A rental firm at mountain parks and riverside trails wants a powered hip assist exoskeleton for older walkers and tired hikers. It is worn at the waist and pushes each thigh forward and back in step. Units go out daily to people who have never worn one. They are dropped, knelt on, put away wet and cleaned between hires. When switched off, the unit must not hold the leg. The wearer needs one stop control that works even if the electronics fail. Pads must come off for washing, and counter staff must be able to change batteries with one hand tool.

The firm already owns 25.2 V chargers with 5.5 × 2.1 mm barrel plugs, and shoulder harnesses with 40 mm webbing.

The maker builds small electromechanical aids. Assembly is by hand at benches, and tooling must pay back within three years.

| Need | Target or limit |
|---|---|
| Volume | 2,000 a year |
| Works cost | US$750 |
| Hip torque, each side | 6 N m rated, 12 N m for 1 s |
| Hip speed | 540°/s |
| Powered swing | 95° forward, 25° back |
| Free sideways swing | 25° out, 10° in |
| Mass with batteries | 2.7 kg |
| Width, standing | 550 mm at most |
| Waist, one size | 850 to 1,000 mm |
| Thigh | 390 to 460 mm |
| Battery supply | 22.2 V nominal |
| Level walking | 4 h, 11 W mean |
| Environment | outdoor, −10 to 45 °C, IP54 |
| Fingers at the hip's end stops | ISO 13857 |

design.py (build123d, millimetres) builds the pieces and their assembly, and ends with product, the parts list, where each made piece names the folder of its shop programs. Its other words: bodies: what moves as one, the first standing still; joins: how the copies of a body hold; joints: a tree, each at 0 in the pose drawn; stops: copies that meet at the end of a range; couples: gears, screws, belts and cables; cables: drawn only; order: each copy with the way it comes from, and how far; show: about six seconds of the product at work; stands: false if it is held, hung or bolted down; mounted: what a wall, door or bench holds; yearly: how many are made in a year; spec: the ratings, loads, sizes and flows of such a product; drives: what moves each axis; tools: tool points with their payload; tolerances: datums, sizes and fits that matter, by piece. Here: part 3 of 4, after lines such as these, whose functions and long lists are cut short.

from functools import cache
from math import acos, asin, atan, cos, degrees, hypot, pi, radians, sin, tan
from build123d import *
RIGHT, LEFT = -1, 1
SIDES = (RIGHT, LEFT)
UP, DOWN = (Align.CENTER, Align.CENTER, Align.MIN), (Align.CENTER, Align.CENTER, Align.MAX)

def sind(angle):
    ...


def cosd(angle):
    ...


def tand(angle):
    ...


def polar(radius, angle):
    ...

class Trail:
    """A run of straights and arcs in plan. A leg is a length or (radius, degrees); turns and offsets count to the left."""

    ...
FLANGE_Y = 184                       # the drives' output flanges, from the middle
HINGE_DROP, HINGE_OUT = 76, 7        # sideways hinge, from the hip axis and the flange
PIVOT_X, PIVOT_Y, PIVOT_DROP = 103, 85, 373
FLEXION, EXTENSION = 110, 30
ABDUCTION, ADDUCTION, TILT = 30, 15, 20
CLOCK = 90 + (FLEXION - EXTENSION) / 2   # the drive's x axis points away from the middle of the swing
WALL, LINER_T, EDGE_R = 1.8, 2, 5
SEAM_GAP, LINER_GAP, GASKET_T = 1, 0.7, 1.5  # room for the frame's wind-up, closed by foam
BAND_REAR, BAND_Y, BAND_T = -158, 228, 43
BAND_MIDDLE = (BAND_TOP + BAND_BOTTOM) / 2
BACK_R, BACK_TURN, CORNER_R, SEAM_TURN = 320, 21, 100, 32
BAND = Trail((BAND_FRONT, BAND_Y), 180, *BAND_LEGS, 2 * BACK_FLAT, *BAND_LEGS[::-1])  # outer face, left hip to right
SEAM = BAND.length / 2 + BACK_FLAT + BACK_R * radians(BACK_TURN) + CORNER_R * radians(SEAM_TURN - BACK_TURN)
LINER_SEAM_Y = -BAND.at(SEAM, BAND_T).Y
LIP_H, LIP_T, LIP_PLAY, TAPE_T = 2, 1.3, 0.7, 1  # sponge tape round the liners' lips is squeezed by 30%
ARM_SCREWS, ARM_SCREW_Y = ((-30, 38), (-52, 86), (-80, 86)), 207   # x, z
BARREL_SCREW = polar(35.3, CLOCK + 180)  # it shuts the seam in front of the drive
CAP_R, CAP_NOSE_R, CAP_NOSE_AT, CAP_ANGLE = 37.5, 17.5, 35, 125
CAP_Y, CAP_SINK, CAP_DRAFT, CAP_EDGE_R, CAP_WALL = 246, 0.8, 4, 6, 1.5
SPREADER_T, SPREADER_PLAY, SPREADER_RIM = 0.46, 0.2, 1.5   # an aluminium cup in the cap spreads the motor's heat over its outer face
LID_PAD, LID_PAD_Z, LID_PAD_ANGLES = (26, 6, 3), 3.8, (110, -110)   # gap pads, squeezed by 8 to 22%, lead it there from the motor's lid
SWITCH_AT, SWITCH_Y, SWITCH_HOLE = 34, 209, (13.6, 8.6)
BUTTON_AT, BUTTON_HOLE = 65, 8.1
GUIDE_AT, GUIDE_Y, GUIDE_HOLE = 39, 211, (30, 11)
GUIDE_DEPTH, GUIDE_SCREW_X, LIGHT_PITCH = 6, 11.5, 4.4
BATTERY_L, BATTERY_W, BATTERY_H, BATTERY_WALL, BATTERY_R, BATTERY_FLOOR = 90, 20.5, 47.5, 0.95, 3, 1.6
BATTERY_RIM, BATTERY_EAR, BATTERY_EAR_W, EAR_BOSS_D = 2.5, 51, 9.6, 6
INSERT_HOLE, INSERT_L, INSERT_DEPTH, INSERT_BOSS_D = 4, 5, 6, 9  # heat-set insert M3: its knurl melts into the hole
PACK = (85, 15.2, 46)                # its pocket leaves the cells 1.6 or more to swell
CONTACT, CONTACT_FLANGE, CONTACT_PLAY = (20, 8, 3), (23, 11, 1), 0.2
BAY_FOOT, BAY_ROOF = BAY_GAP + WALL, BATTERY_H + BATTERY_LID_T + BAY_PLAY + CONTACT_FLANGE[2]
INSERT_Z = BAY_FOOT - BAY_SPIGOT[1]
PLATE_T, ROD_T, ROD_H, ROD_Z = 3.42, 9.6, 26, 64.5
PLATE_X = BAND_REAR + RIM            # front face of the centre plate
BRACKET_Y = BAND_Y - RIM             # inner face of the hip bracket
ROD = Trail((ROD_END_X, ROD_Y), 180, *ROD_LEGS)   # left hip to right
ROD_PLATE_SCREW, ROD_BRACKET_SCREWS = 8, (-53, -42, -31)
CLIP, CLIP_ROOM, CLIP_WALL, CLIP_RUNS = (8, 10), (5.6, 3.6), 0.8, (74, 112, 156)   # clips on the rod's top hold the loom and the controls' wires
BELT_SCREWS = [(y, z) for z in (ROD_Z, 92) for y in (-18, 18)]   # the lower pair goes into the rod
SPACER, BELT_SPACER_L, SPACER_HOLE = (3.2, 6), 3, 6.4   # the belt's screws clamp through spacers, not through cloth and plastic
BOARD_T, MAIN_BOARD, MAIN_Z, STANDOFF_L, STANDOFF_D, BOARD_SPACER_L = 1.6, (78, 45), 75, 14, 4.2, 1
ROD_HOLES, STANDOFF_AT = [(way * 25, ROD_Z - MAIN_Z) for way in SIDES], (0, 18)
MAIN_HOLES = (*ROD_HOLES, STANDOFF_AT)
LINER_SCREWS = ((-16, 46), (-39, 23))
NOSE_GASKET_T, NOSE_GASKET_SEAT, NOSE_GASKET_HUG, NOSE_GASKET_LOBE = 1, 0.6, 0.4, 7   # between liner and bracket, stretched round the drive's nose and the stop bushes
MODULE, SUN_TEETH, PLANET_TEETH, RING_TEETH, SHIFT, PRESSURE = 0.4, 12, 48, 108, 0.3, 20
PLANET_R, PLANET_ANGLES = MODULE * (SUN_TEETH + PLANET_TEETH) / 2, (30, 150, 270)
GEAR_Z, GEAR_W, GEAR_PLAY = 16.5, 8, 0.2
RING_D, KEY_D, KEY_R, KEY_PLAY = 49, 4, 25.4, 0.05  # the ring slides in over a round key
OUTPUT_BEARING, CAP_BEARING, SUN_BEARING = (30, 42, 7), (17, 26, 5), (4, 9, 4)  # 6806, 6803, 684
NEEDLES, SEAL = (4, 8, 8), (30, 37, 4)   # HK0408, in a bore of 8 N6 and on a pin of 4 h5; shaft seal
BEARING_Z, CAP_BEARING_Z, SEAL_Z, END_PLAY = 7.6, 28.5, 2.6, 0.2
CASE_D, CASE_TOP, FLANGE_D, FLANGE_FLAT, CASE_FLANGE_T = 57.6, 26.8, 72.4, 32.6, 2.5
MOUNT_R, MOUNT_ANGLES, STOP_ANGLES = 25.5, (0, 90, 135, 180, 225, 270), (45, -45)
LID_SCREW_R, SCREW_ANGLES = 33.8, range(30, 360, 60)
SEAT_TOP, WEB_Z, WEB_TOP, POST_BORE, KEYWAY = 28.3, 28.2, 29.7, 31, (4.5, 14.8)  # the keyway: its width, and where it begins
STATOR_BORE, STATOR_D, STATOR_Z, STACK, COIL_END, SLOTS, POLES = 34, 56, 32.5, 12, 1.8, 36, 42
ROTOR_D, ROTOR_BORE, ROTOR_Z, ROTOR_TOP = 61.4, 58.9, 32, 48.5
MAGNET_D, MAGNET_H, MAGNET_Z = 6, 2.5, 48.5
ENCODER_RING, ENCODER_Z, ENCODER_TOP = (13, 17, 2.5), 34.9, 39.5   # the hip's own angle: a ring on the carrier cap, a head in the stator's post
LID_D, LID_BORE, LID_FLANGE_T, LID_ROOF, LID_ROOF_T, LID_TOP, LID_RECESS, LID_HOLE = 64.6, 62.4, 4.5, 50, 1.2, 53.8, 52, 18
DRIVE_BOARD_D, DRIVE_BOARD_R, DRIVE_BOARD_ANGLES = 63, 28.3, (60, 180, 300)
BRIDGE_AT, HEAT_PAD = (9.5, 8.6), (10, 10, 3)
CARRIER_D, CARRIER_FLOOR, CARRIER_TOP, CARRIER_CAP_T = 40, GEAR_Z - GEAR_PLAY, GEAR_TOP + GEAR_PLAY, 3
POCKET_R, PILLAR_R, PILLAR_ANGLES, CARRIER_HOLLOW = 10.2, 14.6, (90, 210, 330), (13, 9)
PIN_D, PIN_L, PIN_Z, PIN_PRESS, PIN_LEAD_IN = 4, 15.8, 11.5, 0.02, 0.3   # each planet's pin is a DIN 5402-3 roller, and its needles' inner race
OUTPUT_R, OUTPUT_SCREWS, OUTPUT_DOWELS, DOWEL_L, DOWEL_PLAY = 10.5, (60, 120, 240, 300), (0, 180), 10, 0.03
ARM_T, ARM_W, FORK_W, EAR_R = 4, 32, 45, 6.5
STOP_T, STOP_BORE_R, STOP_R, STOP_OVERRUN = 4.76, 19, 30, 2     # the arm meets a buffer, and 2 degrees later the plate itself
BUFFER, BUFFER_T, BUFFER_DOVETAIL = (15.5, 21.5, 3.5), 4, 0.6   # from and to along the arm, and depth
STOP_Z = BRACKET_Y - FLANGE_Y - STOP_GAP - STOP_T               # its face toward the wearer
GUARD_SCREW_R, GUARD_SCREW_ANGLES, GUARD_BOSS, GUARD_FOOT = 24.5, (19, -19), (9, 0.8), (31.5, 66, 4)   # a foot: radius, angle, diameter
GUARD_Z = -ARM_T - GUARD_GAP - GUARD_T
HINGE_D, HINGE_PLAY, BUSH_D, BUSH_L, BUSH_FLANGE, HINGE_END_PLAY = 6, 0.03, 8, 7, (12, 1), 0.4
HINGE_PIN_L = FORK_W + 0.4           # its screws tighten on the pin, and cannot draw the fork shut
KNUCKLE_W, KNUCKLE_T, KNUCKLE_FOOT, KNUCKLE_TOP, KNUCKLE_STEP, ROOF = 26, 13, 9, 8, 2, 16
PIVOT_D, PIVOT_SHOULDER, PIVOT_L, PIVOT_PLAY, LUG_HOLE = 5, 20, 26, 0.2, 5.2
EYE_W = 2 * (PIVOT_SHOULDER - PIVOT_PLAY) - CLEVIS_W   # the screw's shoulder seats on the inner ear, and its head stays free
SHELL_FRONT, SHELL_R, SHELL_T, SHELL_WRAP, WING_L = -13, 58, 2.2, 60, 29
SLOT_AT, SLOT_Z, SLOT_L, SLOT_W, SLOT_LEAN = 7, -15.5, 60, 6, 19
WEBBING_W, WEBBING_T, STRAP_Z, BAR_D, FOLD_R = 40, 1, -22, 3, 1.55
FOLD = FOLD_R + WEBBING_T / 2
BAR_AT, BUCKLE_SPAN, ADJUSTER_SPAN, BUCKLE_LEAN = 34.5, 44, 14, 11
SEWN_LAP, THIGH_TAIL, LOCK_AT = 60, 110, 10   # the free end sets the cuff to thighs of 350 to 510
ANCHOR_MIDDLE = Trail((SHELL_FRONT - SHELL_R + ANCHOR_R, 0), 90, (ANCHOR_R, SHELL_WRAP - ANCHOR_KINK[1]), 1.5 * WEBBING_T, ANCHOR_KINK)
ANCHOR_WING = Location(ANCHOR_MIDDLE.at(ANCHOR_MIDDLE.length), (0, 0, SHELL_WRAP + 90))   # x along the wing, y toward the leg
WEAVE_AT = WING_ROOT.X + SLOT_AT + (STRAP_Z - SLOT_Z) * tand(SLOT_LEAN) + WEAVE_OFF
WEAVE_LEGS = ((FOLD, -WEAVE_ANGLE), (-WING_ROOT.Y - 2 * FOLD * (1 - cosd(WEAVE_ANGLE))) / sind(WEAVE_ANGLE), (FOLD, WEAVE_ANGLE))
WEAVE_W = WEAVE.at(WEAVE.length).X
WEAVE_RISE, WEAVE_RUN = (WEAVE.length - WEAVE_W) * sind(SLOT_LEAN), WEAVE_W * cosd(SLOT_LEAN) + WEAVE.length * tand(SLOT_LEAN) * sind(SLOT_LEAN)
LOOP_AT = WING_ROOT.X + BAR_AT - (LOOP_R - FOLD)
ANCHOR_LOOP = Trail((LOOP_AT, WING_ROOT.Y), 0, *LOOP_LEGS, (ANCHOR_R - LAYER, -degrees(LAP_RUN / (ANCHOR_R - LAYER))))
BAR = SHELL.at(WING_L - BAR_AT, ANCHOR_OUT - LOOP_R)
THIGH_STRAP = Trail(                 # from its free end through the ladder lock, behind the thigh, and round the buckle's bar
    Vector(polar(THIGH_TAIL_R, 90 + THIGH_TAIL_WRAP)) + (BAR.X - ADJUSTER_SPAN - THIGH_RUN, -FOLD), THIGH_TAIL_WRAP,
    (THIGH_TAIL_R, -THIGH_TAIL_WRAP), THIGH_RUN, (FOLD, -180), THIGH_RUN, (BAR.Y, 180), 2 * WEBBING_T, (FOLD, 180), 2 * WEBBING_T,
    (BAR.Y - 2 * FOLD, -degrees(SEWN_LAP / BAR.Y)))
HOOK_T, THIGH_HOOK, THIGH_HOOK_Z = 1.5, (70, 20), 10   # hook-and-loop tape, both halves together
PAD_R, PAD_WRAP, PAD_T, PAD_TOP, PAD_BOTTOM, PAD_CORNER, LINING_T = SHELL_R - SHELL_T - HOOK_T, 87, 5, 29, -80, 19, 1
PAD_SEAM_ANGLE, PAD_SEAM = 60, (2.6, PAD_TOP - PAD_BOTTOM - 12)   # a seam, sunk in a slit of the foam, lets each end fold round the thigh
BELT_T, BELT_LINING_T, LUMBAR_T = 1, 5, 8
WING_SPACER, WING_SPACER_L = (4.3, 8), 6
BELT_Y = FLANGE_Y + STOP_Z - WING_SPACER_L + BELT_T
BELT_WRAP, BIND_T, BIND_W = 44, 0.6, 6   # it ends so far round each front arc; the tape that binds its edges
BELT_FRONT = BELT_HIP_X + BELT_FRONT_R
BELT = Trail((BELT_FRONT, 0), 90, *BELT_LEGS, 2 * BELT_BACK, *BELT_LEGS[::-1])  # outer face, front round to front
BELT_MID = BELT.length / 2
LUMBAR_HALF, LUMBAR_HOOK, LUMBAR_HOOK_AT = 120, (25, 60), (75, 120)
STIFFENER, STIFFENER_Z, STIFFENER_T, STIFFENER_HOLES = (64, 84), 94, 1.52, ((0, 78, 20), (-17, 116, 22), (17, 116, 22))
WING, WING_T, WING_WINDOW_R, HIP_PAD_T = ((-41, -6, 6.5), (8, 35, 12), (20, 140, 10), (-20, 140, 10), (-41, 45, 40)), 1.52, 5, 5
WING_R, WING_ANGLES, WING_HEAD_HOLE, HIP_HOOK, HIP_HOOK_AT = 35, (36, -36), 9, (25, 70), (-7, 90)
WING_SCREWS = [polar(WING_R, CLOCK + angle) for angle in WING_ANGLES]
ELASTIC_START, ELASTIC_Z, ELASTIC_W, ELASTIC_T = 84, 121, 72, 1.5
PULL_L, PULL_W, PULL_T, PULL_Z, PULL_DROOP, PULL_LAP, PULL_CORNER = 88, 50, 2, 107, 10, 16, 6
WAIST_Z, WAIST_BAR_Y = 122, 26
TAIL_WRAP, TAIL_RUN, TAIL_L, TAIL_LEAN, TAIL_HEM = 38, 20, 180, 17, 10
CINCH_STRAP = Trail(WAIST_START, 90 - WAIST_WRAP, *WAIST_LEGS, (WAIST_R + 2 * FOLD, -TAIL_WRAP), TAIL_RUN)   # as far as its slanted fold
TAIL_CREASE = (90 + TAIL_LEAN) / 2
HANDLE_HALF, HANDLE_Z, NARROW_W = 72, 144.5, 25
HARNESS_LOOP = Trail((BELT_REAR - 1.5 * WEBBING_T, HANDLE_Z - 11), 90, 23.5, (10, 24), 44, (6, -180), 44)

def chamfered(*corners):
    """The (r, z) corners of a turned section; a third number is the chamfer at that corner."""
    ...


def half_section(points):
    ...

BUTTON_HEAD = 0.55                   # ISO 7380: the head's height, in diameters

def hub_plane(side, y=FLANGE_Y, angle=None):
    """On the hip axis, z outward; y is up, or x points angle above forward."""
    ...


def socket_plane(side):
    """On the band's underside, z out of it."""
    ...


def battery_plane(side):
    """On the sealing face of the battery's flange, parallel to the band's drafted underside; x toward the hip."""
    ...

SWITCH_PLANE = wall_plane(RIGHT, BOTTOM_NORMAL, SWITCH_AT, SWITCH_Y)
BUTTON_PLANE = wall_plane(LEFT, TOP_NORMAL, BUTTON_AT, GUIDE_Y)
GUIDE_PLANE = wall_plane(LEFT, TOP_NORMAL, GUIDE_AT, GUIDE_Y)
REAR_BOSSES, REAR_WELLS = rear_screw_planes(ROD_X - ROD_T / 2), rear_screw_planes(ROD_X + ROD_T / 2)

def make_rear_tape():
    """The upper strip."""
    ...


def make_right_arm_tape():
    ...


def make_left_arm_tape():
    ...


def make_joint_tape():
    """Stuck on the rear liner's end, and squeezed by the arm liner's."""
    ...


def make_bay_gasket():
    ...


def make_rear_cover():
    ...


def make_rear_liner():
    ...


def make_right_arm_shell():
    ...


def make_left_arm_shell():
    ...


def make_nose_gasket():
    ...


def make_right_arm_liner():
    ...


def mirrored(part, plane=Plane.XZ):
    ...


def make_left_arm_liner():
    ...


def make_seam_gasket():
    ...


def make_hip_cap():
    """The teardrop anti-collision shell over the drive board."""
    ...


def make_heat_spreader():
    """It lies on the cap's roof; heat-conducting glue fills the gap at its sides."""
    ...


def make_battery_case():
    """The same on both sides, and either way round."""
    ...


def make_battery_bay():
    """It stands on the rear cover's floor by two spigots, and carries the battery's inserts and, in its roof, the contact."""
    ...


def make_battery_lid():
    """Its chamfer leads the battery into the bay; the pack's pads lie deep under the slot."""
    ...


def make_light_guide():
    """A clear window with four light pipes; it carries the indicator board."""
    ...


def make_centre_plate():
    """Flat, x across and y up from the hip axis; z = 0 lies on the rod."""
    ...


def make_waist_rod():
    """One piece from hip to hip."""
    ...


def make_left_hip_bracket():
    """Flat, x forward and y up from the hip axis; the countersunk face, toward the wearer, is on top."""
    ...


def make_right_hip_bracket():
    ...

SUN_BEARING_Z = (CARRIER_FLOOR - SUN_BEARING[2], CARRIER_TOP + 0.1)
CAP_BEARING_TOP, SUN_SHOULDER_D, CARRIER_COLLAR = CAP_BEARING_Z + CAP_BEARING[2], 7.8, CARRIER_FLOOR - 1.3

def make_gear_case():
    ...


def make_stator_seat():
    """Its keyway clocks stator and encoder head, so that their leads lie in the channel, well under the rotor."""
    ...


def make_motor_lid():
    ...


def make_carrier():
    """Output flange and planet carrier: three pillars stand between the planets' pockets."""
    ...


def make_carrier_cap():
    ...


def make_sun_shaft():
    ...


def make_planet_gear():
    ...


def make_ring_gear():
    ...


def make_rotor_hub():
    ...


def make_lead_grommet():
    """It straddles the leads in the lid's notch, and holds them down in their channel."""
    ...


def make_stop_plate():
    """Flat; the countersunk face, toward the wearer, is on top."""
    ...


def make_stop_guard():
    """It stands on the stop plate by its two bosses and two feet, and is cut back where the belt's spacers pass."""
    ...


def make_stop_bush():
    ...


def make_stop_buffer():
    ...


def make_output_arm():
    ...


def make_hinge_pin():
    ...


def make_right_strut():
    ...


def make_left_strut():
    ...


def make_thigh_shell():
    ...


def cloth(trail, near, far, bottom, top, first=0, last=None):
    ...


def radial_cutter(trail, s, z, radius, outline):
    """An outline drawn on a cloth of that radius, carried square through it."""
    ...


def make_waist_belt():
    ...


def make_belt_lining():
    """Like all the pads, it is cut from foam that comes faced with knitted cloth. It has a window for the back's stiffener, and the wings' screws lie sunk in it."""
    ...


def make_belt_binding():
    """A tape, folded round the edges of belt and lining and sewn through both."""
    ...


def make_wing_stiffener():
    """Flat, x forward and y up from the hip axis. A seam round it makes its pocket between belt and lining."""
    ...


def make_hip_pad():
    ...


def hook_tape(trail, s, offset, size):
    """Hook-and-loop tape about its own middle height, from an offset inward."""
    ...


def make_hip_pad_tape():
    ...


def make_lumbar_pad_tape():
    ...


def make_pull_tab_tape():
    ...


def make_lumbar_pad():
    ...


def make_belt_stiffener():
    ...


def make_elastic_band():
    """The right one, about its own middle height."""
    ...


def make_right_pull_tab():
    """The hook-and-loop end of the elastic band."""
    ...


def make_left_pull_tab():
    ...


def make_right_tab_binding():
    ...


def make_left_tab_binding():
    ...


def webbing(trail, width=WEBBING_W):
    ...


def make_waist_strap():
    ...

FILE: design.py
def make_cinch_strap():
    """One length of webbing: from the belt through the buckle's ladder lock and back, where its free end folds over and hangs down."""
    crease, hanging = Vector(cosd(TAIL_CREASE), 0, -sind(TAIL_CREASE)), Vector(cosd(2 * TAIL_CREASE), 0, -sind(2 * TAIL_CREASE))
    half, run = WEBBING_W / 2 / sind(TAIL_CREASE), TAIL_RUN - 1

    def section(turn):
        outward = Vector(sind(TAIL_CREASE) * sind(turn), cosd(turn), cosd(TAIL_CREASE) * sind(turn))
        middle = Vector(0, -FOLD, 0) + crease * (FOLD * radians(turn) / tand(TAIL_CREASE))
        return Face(Wire.make_polygon([middle + outward * (FOLD + deep * WEBBING_T / 2) + crease * (way * half) for deep, way in ((-1, -1), (1, -1), (1, 1), (-1, 1))]))
    with BuildPart() as tail:
        loft([section(turn) for turn in range(0, 181, 30)])
        extrude(section(0), 2 * TAIL_RUN, dir=(-1, 0, 0))
        split(bisect_by=Plane.YZ.offset(-run))
        extrude(section(180), TAIL_L + WEBBING_W, dir=hanging)
        end = section(180).center() + hanging * TAIL_L
        split(bisect_by=Plane(end, z_dir=hanging), keep=Keep.BOTTOM)
        with Locations(Plane(end, x_dir=hanging, z_dir=hanging.cross(Vector(0, 1, 0)))):  # its hem can't slip back through the lock
            add(webbing(Trail((0, 0), 0, (FOLD, -180), TAIL_HEM)))
    with BuildPart() as strap:
        extrude(CINCH_STRAP.strip(-WEBBING_T / 2, WEBBING_T / 2, 0, CINCH_STRAP.length - run), WEBBING_W / 2, both=True)
        with Locations(Location(CINCH_STRAP.at(CINCH_STRAP.length), (0, 0, CINCH_STRAP.heading(CINCH_STRAP.length))) * Rot(180, 0, 0)):
            add(mirrored(tail.part, Plane.XY))
    return strap.part


def make_harness_loop():
    return webbing(HARNESS_LOOP, NARROW_W)


def make_thigh_strap():
    return webbing(THIGH_STRAP)


def make_back_handle():
    with BuildPart() as handle:
        add(cloth(BELT, -WEBBING_T, 0, HANDLE_Z - NARROW_W / 2, HANDLE_Z + NARROW_W / 2, BELT_MID - HANDLE_HALF, BELT_MID + HANDLE_HALF))
    return handle.part


def make_anchor_strap():
    """One length of webbing carries the thigh strap's pull from buckle to adjuster. Each end is sewn on to its middle over 1.5 widths,
    with the strap drawn out of the shell's hollow, so that the needle has both sides free."""
    def edge(z):
        slot = WEAVE_AT + z * tand(SLOT_LEAN)
        return [(0, z - WEAVE_RISE), (slot - WEAVE_W / 4, z - WEAVE_RISE), (slot + WEAVE_W / 4, z), (LOOP_AT, z)]
    with BuildPart() as weave:
        with Locations(Pos(WEAVE_AT, 0, -WEAVE_RISE / 2) * Rot(0, SLOT_LEAN, 0) * Pos(-WEAVE_W / 2, 0)):
            add(webbing(Trail((-WEBBING_W, 0), 0, WEBBING_W, *WEAVE_LEGS, WEBBING_W), 2 * WEBBING_W))
        with BuildSketch(Plane.XZ):
            Polygon(*edge(-WEBBING_W / 2), *edge(WEBBING_W / 2)[::-1], align=None)
        extrude(amount=WEBBING_W, both=True, mode=Mode.INTERSECT)
    with BuildPart() as strap:
        with Locations((0, 0, -WEAVE_RISE)):
            add(webbing(ANCHOR_MIDDLE))
        with Locations(ANCHOR_WING):
            add([weave.part, webbing(ANCHOR_LOOP)])
        mirror(about=Plane.XZ)
    return strap.part


def pad_trail(radius):
    return Trail(Vector(polar(radius, -90)) + Vector(SHELL_FRONT - SHELL_R, 0), 0, (radius, 180))


PAD_FOAM, PAD_LINING = (PAD_R - PAD_T / 2, PAD_T), (PAD_R - PAD_T - LINING_T / 2, LINING_T)


def pad_layer(radius, thickness, margin=0):
    """A layer of the thigh pad, margin larger than the foam, with round corners."""
    trail, half, corner = pad_trail(radius), radius * radians(PAD_WRAP) + margin, PAD_CORNER + margin
    top, bottom, middle = PAD_TOP + margin, PAD_BOTTOM - margin, trail.length / 2
    with BuildPart() as layer:
        add(cloth(trail, -thickness / 2, thickness / 2, bottom, top, middle - half, middle + half))
        for way in SIDES:
            for z, rise in ((top, 1), (bottom, -1)):
                with BuildSketch() as waste:
                    with Locations((way * 1, rise * 1)):
                        Rectangle(corner + 2, corner + 2)
                    with Locations((way * (0.15 - corner / 2), -rise * corner / 2)):
                        Circle(corner - 0.1, mode=Mode.SUBTRACT)
                add(radial_cutter(trail, middle + way * (half - corner / 2), z - rise * corner / 2, radius, waste.sketch), mode=Mode.SUBTRACT)
    return layer.part


def make_thigh_pad():
    with BuildPart() as pad:
        add(pad_layer(*PAD_FOAM))
        with Locations((SHELL_FRONT - SHELL_R, 0, (PAD_TOP + PAD_BOTTOM) / 2)), PolarLocations(PAD_FOAM[0], 2, -PAD_SEAM_ANGLE, 4 * PAD_SEAM_ANGLE):
            Box(2 * PAD_T, *PAD_SEAM, mode=Mode.SUBTRACT)
    return pad.part


def make_pad_lining():
    return pad_layer(*PAD_LINING)


@cache
def make_pad_binding():
    """A tape, folded round the edges of foam and lining and sewn through both."""
    thickness = PAD_T + LINING_T
    radius = PAD_R - thickness / 2
    with BuildPart() as binding:
        add(pad_layer(radius, thickness + 2 * BIND_T, BIND_T))
        add(pad_layer(radius, thickness + 4 * BIND_T, -BIND_W), mode=Mode.SUBTRACT)
        add(pad_layer(radius, thickness), mode=Mode.SUBTRACT)
    return binding.part


def make_thigh_pad_tape():
    trail = pad_trail(PAD_R + HOOK_T)
    return hook_tape(trail, trail.length / 2, 0, THIGH_HOOK)


# ======== Boards

def bare_board(outline, holes, hole_d):
    with BuildPart() as board:
        with BuildSketch():
            add(outline)
            with Locations(*holes):
                Circle(hole_d / 2, mode=Mode.SUBTRACT)
        extrude(amount=BOARD_T)
    return board.part


INDICATOR_BOARD = (GUIDE_HOLE[0] - 0.6, GUIDE_HOLE[1] - 0.6)
INDICATOR_HOLES = [(way * GUIDE_SCREW_X, 0) for way in SIDES]
DRIVE_BOARD_HOLES = [polar(DRIVE_BOARD_R, angle) for angle in DRIVE_BOARD_ANGLES]


def make_main_board():
    return bare_board(RectangleRounded(*MAIN_BOARD, 2), MAIN_HOLES, 3.2)


def make_drive_board():
    return bare_board(Circle(DRIVE_BOARD_D / 2), DRIVE_BOARD_HOLES, 2.7)


def make_indicator_board():
    return bare_board(RectangleRounded(*INDICATOR_BOARD, 2), INDICATOR_HOLES, 2.4)


# ======== Bought parts

def screw(section, key=0, key_z=0, key_depth=0):
    with BuildPart() as part:
        revolve(half_section(section), Axis.Z)
        with BuildSketch(Plane.XY.offset(key_z)):
            RegularPolygon(key / 2, 6, major_radius=False)
        extrude(amount=-key_depth, mode=Mode.SUBTRACT)
    return part.part


def shank(d, length):
    return [(0, -length), (0.4 * d, -length), (d / 2, 0.1 * d - length)]


@cache
def make_cap_screw(d, length):
    """ISO 4762."""
    head, key = {2.5: (4.5, 2)}[d]
    return screw([*shank(d, length), (d / 2, 0), (head / 2, 0), (head / 2, 0.9 * d), (head / 2 - 0.1 * d, d), (0, d)], key, d, d / 2)


@cache
def make_button_screw(d, length):
    """ISO 7380."""
    head, key, high = 1.9 * d, {2.5: 1.5, 3: 2, 4: 2.5}[d], BUTTON_HEAD * d
    with BuildPart() as part:
        with BuildSketch(Plane.XZ):
            with BuildLine():
                Polyline((0.4 * d, high), (0, high), *shank(d, length), (d / 2, 0), (head / 2, 0), (head / 2, 0.15 * high))
                RadiusArc((0.4 * d, high), (head / 2, 0.15 * high), 1.1 * d)
            make_face()
        revolve(axis=Axis.Z)
        with BuildSketch(Plane.XY.offset(high)):
            RegularPolygon(key / 2, 6, major_radius=False)
        extrude(amount=-0.6 * high, mode=Mode.SUBTRACT)
    return part.part


@cache
def make_countersunk_screw(d, length):
    """ISO 10642."""
    head = 2.24 * d
    return screw([*shank(d, length), (d / 2, (d - head) / 2), (head / 2, 0), (0, 0)], {3: 2, 4: 2.5}[d], 0, 0.4 * d)


@cache
def make_tapping_screw(d, length):
    with BuildPart() as part:
        revolve(half_section([(0, -length), (0.1 * d, -length), (d / 2, 0.8 * d - length), (d / 2, 0), (0.95 * d, 0), (0.95 * d, 0.48 * d), (0.62 * d, 0.83 * d), (0, 0.83 * d)]), Axis.Z)
        with BuildSketch(Plane.XY.offset(0.83 * d)):
            Rectangle(d, 0.22 * d)
            Rectangle(0.22 * d, d)
        extrude(amount=-0.45 * d, mode=Mode.SUBTRACT)
    return part.part


@cache
def make_sunk_tapping_screw(d, length):
    """ISO 7050."""
    with BuildPart() as part:
        revolve(half_section([(0, -length), (0.1 * d, -length), (d / 2, 0.8 * d - length), (d / 2, -d / 2), (d, 0), (0, 0)]), Axis.Z)
        with BuildSketch():
            Rectangle(d, 0.22 * d)
            Rectangle(0.22 * d, d)
        extrude(amount=-0.4 * d, mode=Mode.SUBTRACT)
    return part.part


@cache
def make_pivot_screw():
    """Shoulder screw, 5 x 20 with M4."""
    r = PIVOT_D / 2 - 0.015
    return screw([*shank(4, PIVOT_L), (2, -PIVOT_SHOULDER), (r, -PIVOT_SHOULDER), (r, 0), (4.5, 0), (4.5, 2.4), (3.9, 3), (0, 3)], 3, 3, 2)


@cache
def sleeve(bore, outside, height, chamfer=0):
    edge = (chamfer,) if chamfer else ()
    with BuildPart() as part:
        revolve(half_section(chamfered((bore / 2, 0), (outside / 2, 0, *edge), (outside / 2, height, *edge), (bore / 2, height))), Axis.Z)
    return part.part


@cache
def make_insert():
    with BuildPart() as insert:
        Cylinder(INSERT_HOLE / 2, INSERT_L, align=DOWN)
        Hole(3 / 2)
    return insert.part

def make_dowel(d, length):
    return sleeve(0, d, length, 0.1 * d)


def race_d(bearing):
    return bearing[0] + 0.32 * (bearing[1] - bearing[0])


@cache
def make_inner_ring(bearing):
    bore, race, width = bearing[0] / 2, race_d(bearing) / 2, bearing[2]
    with BuildPart() as ring:
        revolve(half_section(chamfered((bore, 0, 0.2), (race, 0), (race, width), (bore, width, 0.2))), Axis.Z)
    return ring.part


@cache
def make_outer_ring(bearing):
    """With its balls and shields, which lie 0.3 under the faces."""
    inner, outer, width = race_d(bearing) / 2 + 0.03, bearing[1] / 2, bearing[2]
    land = outer - 0.16 * (bearing[1] - bearing[0])
    with BuildPart() as ring:
        revolve(half_section(chamfered((inner, 0.3), (land, 0.3), (land, 0), (outer, 0, 0.2), (outer, width, 0.2), (land, width), (land, width - 0.3), (inner, width - 0.3))), Axis.Z)
    return ring.part


@cache
def make_shaft_seal():
    shaft, outer, width = SEAL[0] / 2, SEAL[1] / 2, SEAL[2]
    with BuildPart() as seal:
        revolve(half_section([(shaft + 0.8, 0), (outer, 0), (outer, width), (outer - 1, width), (outer - 1, 1), (shaft + 1.6, 1), (shaft + 0.9, 3.3), (shaft, 3.3), (shaft, 2.6)]), Axis.Z)
    return seal.part


@cache
def make_hinge_bushing():
    flange_d, flange_t = BUSH_FLANGE
    bore = HINGE_D / 2 + 0.01
    with BuildPart() as bushing:
        revolve(half_section(chamfered((bore, flange_t), (flange_d / 2, flange_t, 0.5), (flange_d / 2, 0), (BUSH_D / 2, 0), (BUSH_D / 2, -BUSH_L, 0.3), (bore, -BUSH_L))), Axis.Z)
    return bushing.part


def make_stator():
    """Laminated stack with a coil on each tooth, and a nib in its bore."""
    yoke, shoe = STATOR_BORE / 2 + 2.5, STATOR_D / 2 - 0.8
    with BuildPart() as stator:
        with BuildSketch():
            Circle(STATOR_D / 2)
            Circle(shoe, mode=Mode.SUBTRACT)
            with PolarLocations(STATOR_D / 2, SLOTS, start_angle=180 / SLOTS):
                Rectangle(4, 1, mode=Mode.SUBTRACT)
            Circle(yoke)
            Circle(STATOR_BORE / 2, mode=Mode.SUBTRACT)
            with Locations((STATOR_BORE / 2 + 0.4, 0)):
                Rectangle(2, KEYWAY[0] - 0.2)
        extrude(amount=STACK)
        with Locations((0, 0, STACK / 2)), PolarLocations((yoke + shoe) / 2, SLOTS):
            Box(shoe - yoke + 0.6, 3.2, STACK + 2 * COIL_END)
    return stator.part


def make_rotor():
    """Steel ring with 1.1 mm magnets."""
    with BuildPart() as rotor:
        add(sleeve(ROTOR_BORE, ROTOR_D, ROTOR_TOP - ROTOR_Z))
        with Locations((0, 0, STATOR_Z - ROTOR_Z)), PolarLocations(ROTOR_BORE / 2 - 0.4, POLES):
            Box(1.4, 3.5, STACK, align=UP)
    return rotor.part


def make_encoder_head():
    """It reads the ring from above and from outside; a nib lies in the post's keyway."""
    bore, outside, height = ENCODER_RING
    roof, rim = CAP_BEARING_TOP + height + 0.6, POST_BORE / 2 - 0.03
    with BuildPart() as head:
        revolve(half_section(chamfered((outside / 2 + 0.6, ENCODER_Z), (rim, ENCODER_Z, 0.3), (rim, ENCODER_TOP), (bore / 2, ENCODER_TOP), (bore / 2, roof), (outside / 2 + 0.6, roof))), Axis.Z)
        with Locations((rim, 0, ENCODER_TOP)):
            Box(1.4, KEYWAY[0] - 1.5, 1.5, align=DOWN)
    return head.part


def make_heat_pad():
    with BuildPart() as pad:
        Box(*HEAT_PAD, align=DOWN)
    return pad.part


def make_lid_pad():
    """Stuck in the heat spreader, at its free thickness; its slick face slides on to the motor's lid."""
    length, width, thickness = LID_PAD
    foot, top = LID_PAD_Z, LID_PAD_Z + width
    wall = lambda z: CAP_R - CAP_WALL - SPREADER_PLAY - SPREADER_T - z * tand(CAP_DRAFT)
    wrap = degrees(length / (wall(foot) - thickness / 2))
    with BuildPart() as pad:
        section = half_section([(wall(foot) - thickness, foot), (wall(foot), foot), (wall(top), top), (wall(top) - thickness, top)])
        revolve(Rot(0, 0, -wrap / 2) * section, Axis.Z, wrap)
    return pad.part


def make_cable_clip():
    """A hook on a self-adhesive foot; y is up, and the wires run along z."""
    (width, length), (room, height) = CLIP, CLIP_ROOM
    with BuildPart() as clip:
        with BuildSketch():
            with Locations((0, CLIP_WALL / 2)):
                Rectangle(width, CLIP_WALL)
            with Locations((0, CLIP_WALL + height / 2)):
                RectangleRounded(room + 2 * CLIP_WALL, height + 2 * CLIP_WALL, 0.3 + CLIP_WALL)
                RectangleRounded(room, height, 0.3, mode=Mode.SUBTRACT)
            with Locations((room / 2, CLIP_WALL + 0.6)):
                Rectangle(3 * CLIP_WALL, 0.6, mode=Mode.SUBTRACT)
        extrude(amount=length / 2, both=True)
    return clip.part


def make_battery_pack():
    with BuildPart() as pack:
        with BuildSketch():
            RectangleRounded(*PACK[:2], 2.5)
        extrude(amount=PACK[2])
    return pack.part


def make_battery_contact():
    """Four sprung pins, pressed in by the pack: plus, minus, minus, plus, so that it goes in either way round."""
    with BuildPart() as contact:
        Box(*CONTACT, align=UP)
        Box(*CONTACT_FLANGE, align=DOWN)
        with GridLocations(4, 0, 4, 1):
            Cylinder(0.9, BAY_ROOF - PACK[2] - 0.02, align=DOWN)
    return contact.part


def make_power_switch():
    length, width = SWITCH_HOLE
    with BuildPart() as switch:
        Box(length + 1.6, width + 1.8, 1.2, align=UP)
        with BuildSketch(Plane.XZ):
            Polygon((-5, 1), (5, 1), (5, 3.2), (0, 1.9), (-5, 1.7), align=None)
            Polygon((-length / 2 - 0.5, -WALL - 0.1), (length / 2 + 0.5, -WALL - 0.1), (length / 2 - 0.2, -6), (0.2 - length / 2, -6), align=None)
        extrude(amount=3, both=True)
        Box(length - 0.1, width - 0.1, 9, align=DOWN)
        with Locations((-2.5, 0, -9), (2.5, 0, -9)):
            Box(0.6, 3, 4, align=DOWN)
    return switch.part


def make_mode_button():
    r = BUTTON_HOLE / 2 - 0.05
    with BuildPart() as button:
        revolve(half_section([(0, -9), (r, -9), (r, -5), (r + 0.45, -WALL - 0.1), (r, -WALL - 0.1), (r, 0), (5.5, 0), (5.5, 0.8), (4.8, 1.3), (3.5, 1.3), (3.2, 2.2), (0, 2.4)]), Axis.Z)
        with Locations((-1.8, 0, -9), (1.8, 0, -9)):
            Box(0.5, 2, 3, align=DOWN)
    return button.part


def make_charging_socket():
    """Panel socket for a 5.5 x 2.1 barrel plug."""
    with BuildPart() as socket:
        revolve(half_section([(0, -13), (3.25, -13), (3.25, -8), (4, -8), (4, 0), (5, 0), (5, 2), (2.85, 2), (2.85, -7), (1, -7), (1, 1), (0, 1)]), Axis.Z)
    return socket.part


def make_socket_nut():
    """ISO 4035 M8 x 1."""
    with BuildPart() as nut:
        with BuildSketch():
            RegularPolygon(13 / 2, 6, major_radius=False)
            Circle(8 / 2, mode=Mode.SUBTRACT)
        extrude(amount=4)
    return nut.part


def make_socket_cap():
    with BuildPart() as cap:
        with BuildSketch():
            SlotOverall(20, 14)
        extrude(amount=4.5)
        fillet(cap.faces().sort_by(Axis.Z)[-1].edges(), 1.5)
        Cylinder(4.9, 2, align=UP, mode=Mode.SUBTRACT)
    return cap.part


def buckle_frame(span, thickness, flat=0):
    """Two webbing bars, at x = 0 and span, between two rails; flat widens each bar outward."""
    with BuildPart() as frame:
        for way in SIDES:
            with BuildSketch(Plane.XY.offset(way * (WEBBING_W / 2 + 2))):
                SlotCenterPoint((span / 2, 0), (-flat, 0), thickness)
            extrude(amount=1.5, both=True)
        with BuildSketch():
            with Locations((-flat / 2, 0), (span + flat / 2, 0)):
                SlotOverall(BAR_D + flat, BAR_D) if flat else Circle(BAR_D / 2)
        extrude(amount=WEBBING_W / 2 + 1, both=True)
    return frame.part


def make_thigh_buckle():
    """Slide buckle for 40 mm webbing, with its slanted latch plate."""
    half, lean = WEBBING_W / 2 + 2, (WEBBING_W / 2 + 2) * tand(BUCKLE_LEAN)
    near, far = 9, BUCKLE_SPAN - 9
    with BuildPart() as buckle:
        add(buckle_frame(BUCKLE_SPAN, 6))
        with BuildSketch(Plane.XZ):
            Polygon((near - lean, -half), (far - lean, -half), (far + lean, half), (near + lean, half), align=None)
        extrude(amount=4, both=True)
        with Locations(*[(BUCKLE_SPAN / 2 - lean, way * 4, 5 - half) for way in SIDES]):
            Box(12, 1.6, 7, mode=Mode.SUBTRACT)
    return buckle.part


def lock_bar(x, way):
    """The end bar of a ladder lock, on cheeks from the webbing's bar at x; it pinches the free end, which lies on the +y side."""
    tip = Vector(x + way * LOCK_AT, FOLD + WEBBING_T / 2 + BAR_D / 2)
    with BuildPart() as lock:
        for rail in SIDES:
            with BuildSketch(Plane.XY.offset(rail * (WEBBING_W / 2 + 2))):
                SlotCenterPoint((tip + Vector(x, 0)) / 2, tip, 5)
            extrude(amount=1.5, both=True)
        with Locations(tip):
            Cylinder(BAR_D / 2, WEBBING_W + 2)
    return lock.part


def make_strap_adjuster():
    """Ladder lock for 40 mm webbing."""
    with BuildPart() as adjuster:
        add(buckle_frame(ADJUSTER_SPAN, 6))
        add(lock_bar(ADJUSTER_SPAN, 1))
    return adjuster.part


def make_waist_buckle():
    """Side-release buckle for 40 mm webbing, with a ladder lock on each half; +y is away from the belt."""
    span = 2 * WAIST_BAR_Y
    with BuildPart() as buckle:
        add(buckle_frame(span, 6, 5))
        with BuildSketch(Plane.XZ.offset(3)):
            with Locations((span / 2, 0)):
                RectangleRounded(span - 14, WEBBING_W + 8, 4)
            with Locations(*[(span / 2, way * (WEBBING_W / 2 + 8)) for way in SIDES]):
                Circle(9, mode=Mode.SUBTRACT)
        extrude(amount=-14)
        chamfer(buckle.faces().sort_by(Axis.Y)[-1].edges(), 1.5)
        with Locations(*[(span / 2, 4, way * 9) for way in SIDES]):  # room between the prongs
            Box(span - 14, 10, 14, mode=Mode.SUBTRACT)
        add([lock_bar(0, -1), lock_bar(span, 1)])
    return buckle.part


# ======== Places

HIP_Z = PIVOT_DROP - PAD_BOTTOM + BIND_T   # the pads' lower edges lie at z = 0
HIPS = Pos(0, 0, HIP_Z)
FLIP = Rot(180, 0, 0)
HUB = {side: HIPS * hub_plane(side).location for side in SIDES}
CASE = {side: HIPS * hub_plane(side, angle=CLOCK).location for side in SIDES}
RING_TURN = {side: 90 - side * (CLOCK - 90) - PLANET_ANGLES[0] - 180 / RING_TEETH for side in SIDES}  # from where a ring tooth faces the first planet
ROTOR = {side: HUB[side] * Rot(0, 0, -RING_TURN[side] * RING_TEETH / SUN_TEETH) for side in SIDES}
CAP = {side: HIPS * hub_plane(side, BAND_Y - CAP_SINK, CAP_ANGLE).location for side in SIDES}
HINGE = {side: Pos(0, side * (FLANGE_Y + HINGE_OUT), HIP_Z - HINGE_DROP) for side in SIDES}
CUFF = {side: Pos(PIVOT_X, side * PIVOT_Y, HIP_Z - PIVOT_DROP) for side in SIDES}
STRAP = {side: CUFF[side] * Pos(0, 0, STRAP_Z) * (FLIP if side == LEFT else Location()) for side in SIDES}
BATTERY = {side: HIPS * battery_plane(side).location for side in SIDES}
CONTACTS = {side: BATTERY[side] * Pos(0, 0, BAY_ROOF) for side in SIDES}
SOCKET = {side: HIPS * socket_plane(side).location for side in SIDES}
GUIDE = HIPS * GUIDE_PLANE.location
MAIN = HIPS * Plane((PLATE_X - STANDOFF_L, 0, MAIN_Z), x_dir=(0, -1, 0), z_dir=(-1, 0, 0)).location


def facing(x, y, z, way):
    """A place relative to the hips, with z along way."""
    return HIPS * Plane((x, y, z), z_dir=way).location


def upright(x, x_dir, z_dir):
    return HIPS * Plane(x, x_dir=x_dir, z_dir=z_dir).location


def round_axis(frames, radius, angles, z):
    return [frames[side] * Pos(*polar(radius, angle), z) for side in SIDES for angle in angles]


def on_axis(frames, *heights):
    return [frames[side] * Pos(0, 0, z) for side in SIDES for z in heights]


def hinge_ends(reach):
    return [HINGE[side] * Rot(0, 90 * way, 0) * Pos(0, 0, reach) for side in SIDES for way in SIDES]


def flat_on_side(side, inner, thickness):
    """A flat layer that is drawn x forward and y up, from y = inner outward."""
    return upright((0, side * (inner + thickness / 2) + thickness / 2, 0), (1, 0, 0), (0, -1, 0))


def on_belt(z):
    """A piece drawn on the right side about its own middle height, and its copy on the left."""
    return [HIPS * Pos(0, 0, z) * turn for turn in (Location(), FLIP)]


WING_Y, LINING_Y = BELT_Y - BELT_T - WING_T, BELT_Y - BELT_T - BELT_LINING_T   # the inner faces of plate and lining
CLIPS = [HIPS * ROD.across(ROD.length / 2 - side * run, 0, ROD_Z + ROD_H / 2).location for side in SIDES for run in CLIP_RUNS]
BUFFER_SEAT = Rot(0, 0, 180 - (FLEXION + EXTENSION) / 2) * Pos(0, -ARM_W / 2, -BUFFER_T / 2)
SEAM_PLANE = BAND.across(SEAM - GASKET_T / 2, 0, BAND_MIDDLE)
BAND_TURNS = HIPS, HIPS * Pos(0, 0, 2 * BAND_MIDDLE) * FLIP   # as drawn, and upside down for the other side
BRACKET_FACE = BRACKET_Y + 0.1       # countersunk heads lie 0.1 under the face

if __name__ == "__main__":
    gear_case, stator_seat, motor_lid, carrier, carrier_cap = make_gear_case(), make_stator_seat(), make_motor_lid(), make_carrier(), make_carrier_cap()
    sun_shaft, planet_gear, ring_gear, rotor_hub, stop_buffer = make_sun_shaft(), make_planet_gear(), make_ring_gear(), make_rotor_hub(), make_stop_buffer()
    stator, rotor, drive_board, hip_cap, output_arm, hinge_pin = make_stator(), make_rotor(), make_drive_board(), make_hip_cap(), make_output_arm(), make_hinge_pin()
    thigh_shell, thigh_pad, pad_lining, thigh_strap, anchor_strap = make_thigh_shell(), make_thigh_pad(), make_pad_lining(), make_thigh_strap(), make_anchor_strap()
    stop_plate, stop_bush, battery_case, battery_lid, wing_stiffener = make_stop_plate(), make_stop_bush(), make_battery_case(), make_battery_lid(), make_wing_stiffener()
    battery_bay, heat_spreader, stop_guard, lid_pad, cable_clip = make_battery_bay(), make_heat_spreader(), make_stop_guard(), make_lid_pad(), make_cable_clip()
    shell_screw, frame_screw, drive_screw = make_tapping_screw(2.9, 9.5), make_countersunk_screw(4, 10), make_countersunk_screw(3, 8)
    assembly = Compound(children=[
        HIPS * make_waist_rod(),  # Waist rod-1
        upright((PLATE_X - PLATE_T, 0, 0), (0, 1, 0), (1, 0, 0)) * make_centre_plate(),  # Centre plate-1
        upright((0, -BRACKET_Y - PLATE_T, 0), (-1, 0, 0), (0, 1, 0)) * make_right_hip_bracket(),  # Right hip bracket-1
        upright((0, BRACKET_Y + PLATE_T, 0), (1, 0, 0), (0, -1, 0)) * make_left_hip_bracket(),  # Left hip bracket-1
        *[facing(PLATE_X - 0.1, side * ROD_PLATE_SCREW, ROD_Z, (1, 0, 0)) * frame_screw for side in SIDES],  # Plate screw
        *[facing(x, side * BRACKET_FACE, ROD_Z, (0, -side, 0)) * frame_screw for side in SIDES for x in ROD_BRACKET_SCREWS],  # Bracket screw
        *[place * cable_clip for place in CLIPS],  # Cable clip
        MAIN * Pos(*STANDOFF_AT, -STANDOFF_L) * sleeve(3, STANDOFF_D, STANDOFF_L),  # Board standoff-1
        *[MAIN * Pos(x, y, -BOARD_SPACER_L) * sleeve(*SPACER, BOARD_SPACER_L) for x, y in ROD_HOLES],  # Board spacer
        MAIN * make_main_board(),  # Main board-1
        *[MAIN * Pos(x, y, BOARD_T) * make_button_screw(3, 8) for x, y in MAIN_HOLES],  # Main board screw
        HIPS * make_rear_cover(),  # Rear cover-1
        HIPS * make_rear_liner(),  # Rear liner-1
        HIPS * make_right_arm_shell(),  # Right arm shell-1
        HIPS * make_left_arm_shell(),  # Left arm shell-1
        HIPS * make_right_arm_liner(),  # Right arm liner-1
        HIPS * make_left_arm_liner(),  # Left arm liner-1
        *[place * SEAM_PLANE.location * make_seam_gasket() for place in BAND_TURNS],  # Seam gasket
        *[place * make_rear_tape() for place in BAND_TURNS],  # Rear sealing tape
        *[place * Pos(BAND.at(SEAM, BAND_T).X - LINER_T / 2 / cosd(SEAM_TURN), (LINER_GAP - TAPE_T) / 2 - LINER_SEAM_Y, BAND_MIDDLE) * make_joint_tape() for place in BAND_TURNS],  # Joint sealing tape
        HIPS * make_right_arm_tape(),  # Right sealing tape-1
        HIPS * make_left_arm_tape(),  # Left sealing tape-1
        *[CAP[side] * hip_cap for side in SIDES],  # Hip cap
        *[CAP[side] * heat_spreader for side in SIDES],  # Heat spreader
        *[CAP[side] * Rot(0, 0, angle) * lid_pad for side in SIDES for angle in LID_PAD_ANGLES],  # Lid pad
        *[flat_on_side(side, BRACKET_Y - NOSE_GASKET_SEAT, NOSE_GASKET_T) * make_nose_gasket() for side in SIDES],  # Nose gasket
        *[facing(x, side * (ARM_SCREW_Y - LINER_T), z, (0, -side, 0)) * shell_screw for side in SIDES for x, z in ARM_SCREWS],  # Arm shell screw
        *[facing(BARREL_SCREW[0], side * (BRACKET_FACE - LINER_T), BARREL_SCREW[1], (0, -side, 0)) * make_sunk_tapping_screw(2.2, 9.5) for side in SIDES],  # Barrel screw
        *[HIPS * plane.offset(LINER_T).location * make_tapping_screw(2.9, 19) for plane in REAR_WELLS[:2]],  # Rear frame screw
        *[HIPS * plane.offset(LINER_T).location * shell_screw for plane in REAR_WELLS[2:]],  # Rear cover screw
        *[facing(x, side * (BRACKET_Y - LINER_T), z, (0, -side, 0)) * make_button_screw(3, 6) for side in SIDES for x, z in LINER_SCREWS],  # Liner screw
        *[BATTERY[side] * battery_bay for side in SIDES],  # Battery bay
        *[BATTERY[side] * battery_case for side in SIDES],  # Battery case
        *[place * battery_lid for place in on_axis(BATTERY, BATTERY_H)],  # Battery lid
        *[BATTERY[side] * make_bay_gasket() for side in SIDES],  # Bay gasket
        *[BATTERY[side] * make_battery_pack() for side in SIDES],  # Battery pack
        *[CONTACTS[side] * make_battery_contact() for side in SIDES],  # Battery contact
        *[place * FLIP * make_insert() for place in round_axis(BATTERY, BATTERY_EAR, (0, 180), INSERT_Z)],  # Battery insert
        *[place * FLIP * make_button_screw(3, 8) for place in round_axis(BATTERY, BATTERY_EAR, (0, 180), -BATTERY_FLOOR)],  # Battery screw
        *[SOCKET[side] * make_charging_socket() for side in SIDES],  # Charging socket
        *[SOCKET[side] * Pos(0, 0, -WALL) * FLIP * make_socket_nut() for side in SIDES],  # Socket nut
        *[SOCKET[side] * make_socket_cap() for side in SIDES],  # Socket cap
        HIPS * SWITCH_PLANE.location * make_power_switch(),  # Power and stop switch-1
        HIPS * BUTTON_PLANE.location * make_mode_button(),  # Mode button-1
        GUIDE * make_light_guide(),  # Light guide-1
        GUIDE * Pos(0, 0, -GUIDE_DEPTH - BOARD_T) * make_indicator_board(),  # Indicator board-1
        *[GUIDE * Pos(x, y, -GUIDE_DEPTH - BOARD_T) * FLIP * make_tapping_screw(2.2, 6.5) for x, y in INDICATOR_HOLES],  # Indicator screw

        *[CASE[side] * gear_case for side in SIDES],  # Gear case
        *[place * FLIP * make_countersunk_screw(3, 10) for place in round_axis(CASE, MOUNT_R, MOUNT_ANGLES, BRACKET_FACE - FLANGE_Y)],  # Mount screw
        *[place * FLIP * stop_plate for place in on_axis(CASE, STOP_Z + STOP_T)],  # Stop plate
        *[place * stop_bush for place in round_axis(CASE, MOUNT_R, STOP_ANGLES, STOP_Z + STOP_T)],  # Stop bush
        *[place * FLIP * make_countersunk_screw(4, 16) for place in round_axis(CASE, MOUNT_R, STOP_ANGLES, STOP_Z + 0.1)],  # Stop screw
        *[place * turn * BUFFER_SEAT * stop_buffer for place in on_axis(CASE, STOP_Z + BUFFER_T / 2) for turn in (FLIP, Location())],  # Stop buffer
        *[CASE[side] * stop_guard for side in SIDES],  # Stop guard
        *[place * FLIP * drive_screw for place in round_axis(CASE, GUARD_SCREW_R, GUARD_SCREW_ANGLES, GUARD_Z - GUARD_BOSS[1] + 0.1)],  # Guard screw
        *[place * make_shaft_seal() for place in on_axis(CASE, SEAL_Z)],  # Output seal
        *[place * make_outer_ring(OUTPUT_BEARING) for place in on_axis(HUB, BEARING_Z)],  # Output bearing outer ring
        *[place * make_inner_ring(OUTPUT_BEARING) for place in on_axis(HUB, BEARING_Z)],  # Output bearing inner ring
        *[place * ring_gear for place in on_axis(CASE, GEAR_Z)],  # Ring gear
        *[place * make_dowel(KEY_D, GEAR_W) for place in round_axis(CASE, KEY_R, [0], GEAR_Z)],  # Ring key
        *[HUB[side] * carrier for side in SIDES],  # Carrier
        *[place * make_dowel(PIN_D, PIN_L) for place in round_axis(HUB, PLANET_R, PLANET_ANGLES, PIN_Z)],  # Planet pin
        *[HUB[side] * Pos(*polar(PLANET_R, angle), GEAR_Z) * Rot(0, 0, (180 + RING_TURN[side] * RING_TEETH) / PLANET_TEETH) * planet_gear for side in SIDES for angle in PLANET_ANGLES],  # Planet gear
        *[place * sleeve(NEEDLES[0] + 0.03, *NEEDLES[1:], 0.3) for place in round_axis(HUB, PLANET_R, PLANET_ANGLES, GEAR_Z)],  # Needle bearing
        *[ROTOR[side] * sun_shaft for side in SIDES],  # Sun shaft
        *[place * make_outer_ring(SUN_BEARING) for place in on_axis(HUB, *SUN_BEARING_Z)],  # Sun bearing outer ring
        *[place * make_inner_ring(SUN_BEARING) for place in on_axis(HUB, *SUN_BEARING_Z)],  # Sun bearing inner ring
        *[HUB[side] * carrier_cap for side in SIDES],  # Carrier cap
        *[place * drive_screw for place in round_axis(HUB, PILLAR_R, PILLAR_ANGLES, CARRIER_TOP + CARRIER_CAP_T - 0.1)],  # Carrier screw
        *[place * make_outer_ring(CAP_BEARING) for place in on_axis(HUB, CAP_BEARING_Z)],  # Cap bearing outer ring
        *[place * make_inner_ring(CAP_BEARING) for place in on_axis(HUB, CAP_BEARING_Z)],  # Cap bearing inner ring
        *[CASE[side] * stator_seat for side in SIDES],  # Stator seat
        *[place * sleeve(*ENCODER_RING) for place in on_axis(HUB, CAP_BEARING_TOP)],  # Hip encoder ring
        *[CASE[side] * make_encoder_head() for side in SIDES],  # Hip encoder head
        *[place * stator for place in on_axis(CASE, STATOR_Z)],  # Motor stator
        *[place * rotor for place in on_axis(HUB, ROTOR_Z)],  # Motor rotor
        *[ROTOR[side] * rotor_hub for side in SIDES],  # Rotor hub
        *[place * sleeve(0, MAGNET_D, MAGNET_H, 0.15) for place in on_axis(HUB, MAGNET_Z)],  # Encoder magnet
        *[CASE[side] * motor_lid for side in SIDES],  # Motor lid
        *[place * FLIP * make_cap_screw(2.5, 8) for place in round_axis(CASE, LID_SCREW_R, SCREW_ANGLES, CASE_TOP - CASE_FLANGE_T)],  # Lid screw
        *[CASE[side] * Plane((LID_BORE / 2, 0, SEAT_TOP), x_dir=(0, 1, 0), z_dir=(1, 0, 0)).location * make_lead_grommet() for side in SIDES],  # Lead grommet
        *[place * Pos(*BRIDGE_AT) * make_heat_pad() for place in on_axis(CASE, LID_TOP)],  # Heat pad
        *[place * drive_board for place in on_axis(CASE, LID_TOP)],  # Drive board
        *[place * make_button_screw(2.5, 5) for place in round_axis(CASE, DRIVE_BOARD_R, DRIVE_BOARD_ANGLES, LID_TOP + BOARD_T)],  # Drive board screw

        *[HUB[side] * output_arm for side in SIDES],  # Output arm
        *[place * make_dowel(PIN_D, DOWEL_L) for place in round_axis(HUB, OUTPUT_R, OUTPUT_DOWELS, 0.2 - ARM_T)],  # Output dowel
        *[place * FLIP * frame_screw for place in round_axis(HUB, OUTPUT_R, OUTPUT_SCREWS, 0.1 - ARM_T)],  # Output screw
        *[HINGE[side] * Rot(0, 90, 0) * Pos(0, 0, -HINGE_PIN_L / 2) * hinge_pin for side in SIDES],  # Hinge pin
        *[place * sleeve(4.3, 9, 0.8) for place in hinge_ends(HINGE_PIN_L / 2)],  # Hinge washer
        *[place * make_button_screw(4, 8) for place in hinge_ends(HINGE_PIN_L / 2 + 0.8)],  # Hinge screw
        *[place * make_hinge_bushing() for place in hinge_ends(KNUCKLE_W / 2)],  # Hinge bushing
        HINGE[RIGHT] * make_right_strut(),  # Right strut-1
        HINGE[LEFT] * make_left_strut(),  # Left strut-1
        *[CUFF[side] * Rot(-90 * side, 0, 0) * Pos(0, 0, EYE_W / 2 + PIVOT_PLAY) * make_pivot_screw() for side in SIDES],  # Pivot screw
        *[CUFF[side] * thigh_shell for side in SIDES],  # Thigh shell
        *[CUFF[side] * Pos(0, 0, THIGH_HOOK_Z) * make_thigh_pad_tape() for side in SIDES],  # Thigh pad tape
        *[CUFF[side] * thigh_pad for side in SIDES],  # Thigh pad
        *[CUFF[side] * pad_lining for side in SIDES],  # Pad lining
        *[CUFF[side] * make_pad_binding() for side in SIDES],  # Pad binding
        *[CUFF[side] * Pos(0, 0, STRAP_Z) * anchor_strap for side in SIDES],  # Anchor strap
        *[STRAP[side] * Pos(BAR.X, -BAR.Y) * Rot(0, 0, 180) * make_thigh_buckle() for side in SIDES],  # Thigh buckle
        *[STRAP[side] * Pos(BAR.X, BAR.Y) * Rot(0, 180, 0) * make_strap_adjuster() for side in SIDES],  # Strap adjuster
        *[STRAP[side] * thigh_strap for side in SIDES],  # Thigh strap

        HIPS * make_waist_belt(),  # Waist belt-1
        HIPS * make_belt_lining(),  # Belt lining-1
        HIPS * make_belt_binding(),  # Belt binding-1
        *[facing(PLATE_X, y, z, (1, 0, 0)) * sleeve(*SPACER, BELT_SPACER_L) for y, z in BELT_SCREWS],  # Belt spacer
        upright((PLATE_X + BELT_SPACER_L, 0, STIFFENER_Z), (0, 1, 0), (1, 0, 0)) * make_belt_stiffener(),  # Belt stiffener-1
        *[facing(PLATE_X + BELT_SPACER_L + STIFFENER_T, y, z, (1, 0, 0)) * make_button_screw(3, 14) for y, z in BELT_SCREWS],  # Belt screw
        *[flat_on_side(side, WING_Y, WING_T) * wing_stiffener for side in SIDES],  # Wing stiffener
        *[facing(x, side * (WING_Y + WING_T), z, (0, side, 0)) * sleeve(*WING_SPACER, WING_SPACER_L) for side in SIDES for x, z in WING_SCREWS],  # Wing spacer
        *[facing(x, side * WING_Y, z, (0, -side, 0)) * make_button_screw(4, 12) for side in SIDES for x, z in WING_SCREWS],  # Wing screw
        *[place * make_hip_pad_tape() for place in on_belt(HIP_HOOK_AT[1])],  # Hip pad tape
        *[flat_on_side(side, LINING_Y - HIP_PAD_T, HIP_PAD_T) * make_hip_pad() for side in SIDES],  # Hip pad
        *[place * make_lumbar_pad_tape() for place in on_belt(LUMBAR_HOOK_AT[1])],  # Lumbar pad tape
        HIPS * make_lumbar_pad(),  # Lumbar pad-1
        *[place * make_elastic_band() for place in on_belt(ELASTIC_Z)],  # Elastic band
        *[place * make_pull_tab_tape() for place in on_belt(PULL_Z)],  # Pull tab tape
        HIPS * make_right_pull_tab(),  # Right pull tab-1
        HIPS * make_left_pull_tab(),  # Left pull tab-1
        HIPS * make_right_tab_binding(),  # Right tab binding-1
        HIPS * make_left_tab_binding(),  # Left tab binding-1
        on_belt(WAIST_Z)[0] * make_cinch_strap(),  # Cinch strap-1
        on_belt(WAIST_Z)[1] * make_waist_strap(),  # Waist strap-1
        HIPS * Pos(BELT_FRONT + WEBBING_T / 2 + FOLD, WAIST_BAR_Y, WAIST_Z) * Rot(0, 0, -90) * make_waist_buckle(),  # Waist buckle-1
        HIPS * make_back_handle(),  # Back handle-1
        HIPS * Rot(90, 0, 0) * make_harness_loop(),  # Harness loop-1
    ])

GREY, DARK, CLOTH, PAINTED = "#4b4e4f plastic", "#2c2e2f plastic", "#262828 fabric", "#3c3f40 paint"
BLACK_ANODISED = "black anodised aluminium"
STAINLESS = {"material": "stainless steel 304", "finish": "stainless steel"}
IN_THE_OPEN = ("Hinge screw", "Output screw", "Stop screw", "Guard screw", "Mount screw", "Liner screw", "Battery screw", "Belt screw", "Wing screw")  # sweat and rain reach them
NAMES = {RIGHT: "right", LEFT: "left"}

MOTOR = "frameless outer-rotor brushless motor 56 x 12, 36 slots, 42 poles, 24 V, 0.19 N m/A, 0.63 N m rated, with thermistor and plugs"
HIP_ENCODER = "absolute magnetic ring encoder, single turn, 13 bore, 12 bit PWM, 3.3 V, with plug"


def made(name, material, finish, **more):
    return {name: {"folder": name.lower().replace(" ", "_"), "material": material, "finish": finish, **more}}


def handed(name, material, finish, **more):
    return {**made(f"Right {name}", material, finish, **more), **made(f"Left {name}", material, finish, **more)}


def bought(name, what, **more):
    return {name: {"bought": what, **more}}


def bearing(name, what, grams=None):
    more = [{"material": "bearing steel 100Cr6", "finish": "steel", "grams": g} for g in grams] if grams else [{}, {}]
    return {**bought(f"{name} inner ring", what, **more[0]), **bought(f"{name} outer ring", what, **more[1])}


def of(side, name, count=1):
    """The copies of a piece on one side; the right side's come first."""
    return [f"{name}-{k + 1 + count * (side == LEFT)}" for k in range(count)]


def one(side, name, k=0, count=1):
    return of(side, name, count)[k]


def own(side, name):
    """The copy of a handed piece."""
    return f"{NAMES[side].title()} {name}-1"


def point(place, x=0, y=0, z=0):
    return [round(v, 3) for v in (place * Pos(x, y, z)).position]


def way(place, x=0, y=0, z=1):
    return [round(a - b, 4) for a, b in zip((place * Pos(x, y, z)).position, place.position)]


def put(copies, come_from, travel, **more):
    return {"put": [copies] if isinstance(copies, str) else copies, "from": list(come_from), "travel": travel, **more}


def laid(copies, how="threaded"):
    return {"put": [copies] if isinstance(copies, str) else copies, "in_place": how}


def leg_bodies(side):
    name = NAMES[side]
    return {
        f"{name} hip": [*(one(side, n) for n in ("Carrier", "Carrier cap", "Output bearing inner ring", "Cap bearing inner ring", "Hip encoder ring", "Output arm", "Hinge pin")),
                        *of(side, "Planet pin", 3), *of(side, "Carrier screw", 3), *of(side, "Sun bearing outer ring", 2), *of(side, "Output dowel", 2),
                        *of(side, "Output screw", 4), *of(side, "Hinge washer", 2), *of(side, "Hinge screw", 2)],
        f"{name} rotor": [*(one(side, n) for n in ("Sun shaft", "Rotor hub", "Motor rotor", "Encoder magnet")), *of(side, "Sun bearing inner ring", 2)],
        **{f"{name} planet {k + 1}": [one(side, "Planet gear", k, 3), one(side, "Needle bearing", k, 3)] for k in range(3)},
        f"{name} thigh": [own(side, "strut"), *of(side, "Hinge bushing", 2), one(side, "Pivot screw")],
        f"{name} cuff": [*(one(side, n) for n in ("Thigh shell", "Thigh pad tape", "Thigh pad", "Pad lining", "Pad binding", "Thigh buckle", "Strap adjuster", "Thigh strap", "Anchor strap"))]}


def leg_joints(side):
    name, other, forward = NAMES[side], NAMES[-side], [0, -1, 0]
    return [
        {"name": f"{name} hip", "type": "hinge", "on": "frame", "moves": f"{name} hip", "at": point(HUB[side]), "axis": forward, "range": [-EXTENSION, FLEXION]},
        *({"name": f"{name} planet {k + 1}", "type": "hinge", "on": f"{name} hip", "moves": f"{name} planet {k + 1}",
           "at": point(HUB[side], *polar(PLANET_R, angle), GEAR_Z + GEAR_W / 2), "axis": forward} for k, angle in enumerate(PLANET_ANGLES)),
        {"name": f"{name} rotor", "type": "hinge", "on": f"{name} hip", "moves": f"{name} rotor", "at": point(HUB[side], z=GEAR_Z + GEAR_W / 2), "axis": forward},
        # Both passive hinges swing freely between their stops, as they must to follow the thigh, which holds them at these angles; unworn, strut and cuff dangle
        {"name": f"{name} abduction", "type": "hinge", "on": f"{name} hip", "moves": f"{name} thigh", "at": point(HINGE[side]), "axis": [side, 0, 0],
         "range": [-ADDUCTION, ABDUCTION], "holds_by": "load", "after": {f"{other} abduction": ADDUCTION + 5}},  # nothing locks it: the other leg has to make room
        {"name": f"{name} shell tilt", "type": "hinge", "on": f"{name} thigh", "moves": f"{name} cuff", "at": point(CUFF[side]), "axis": forward,
         "range": [-TILT, TILT], "holds_by": "load"}]
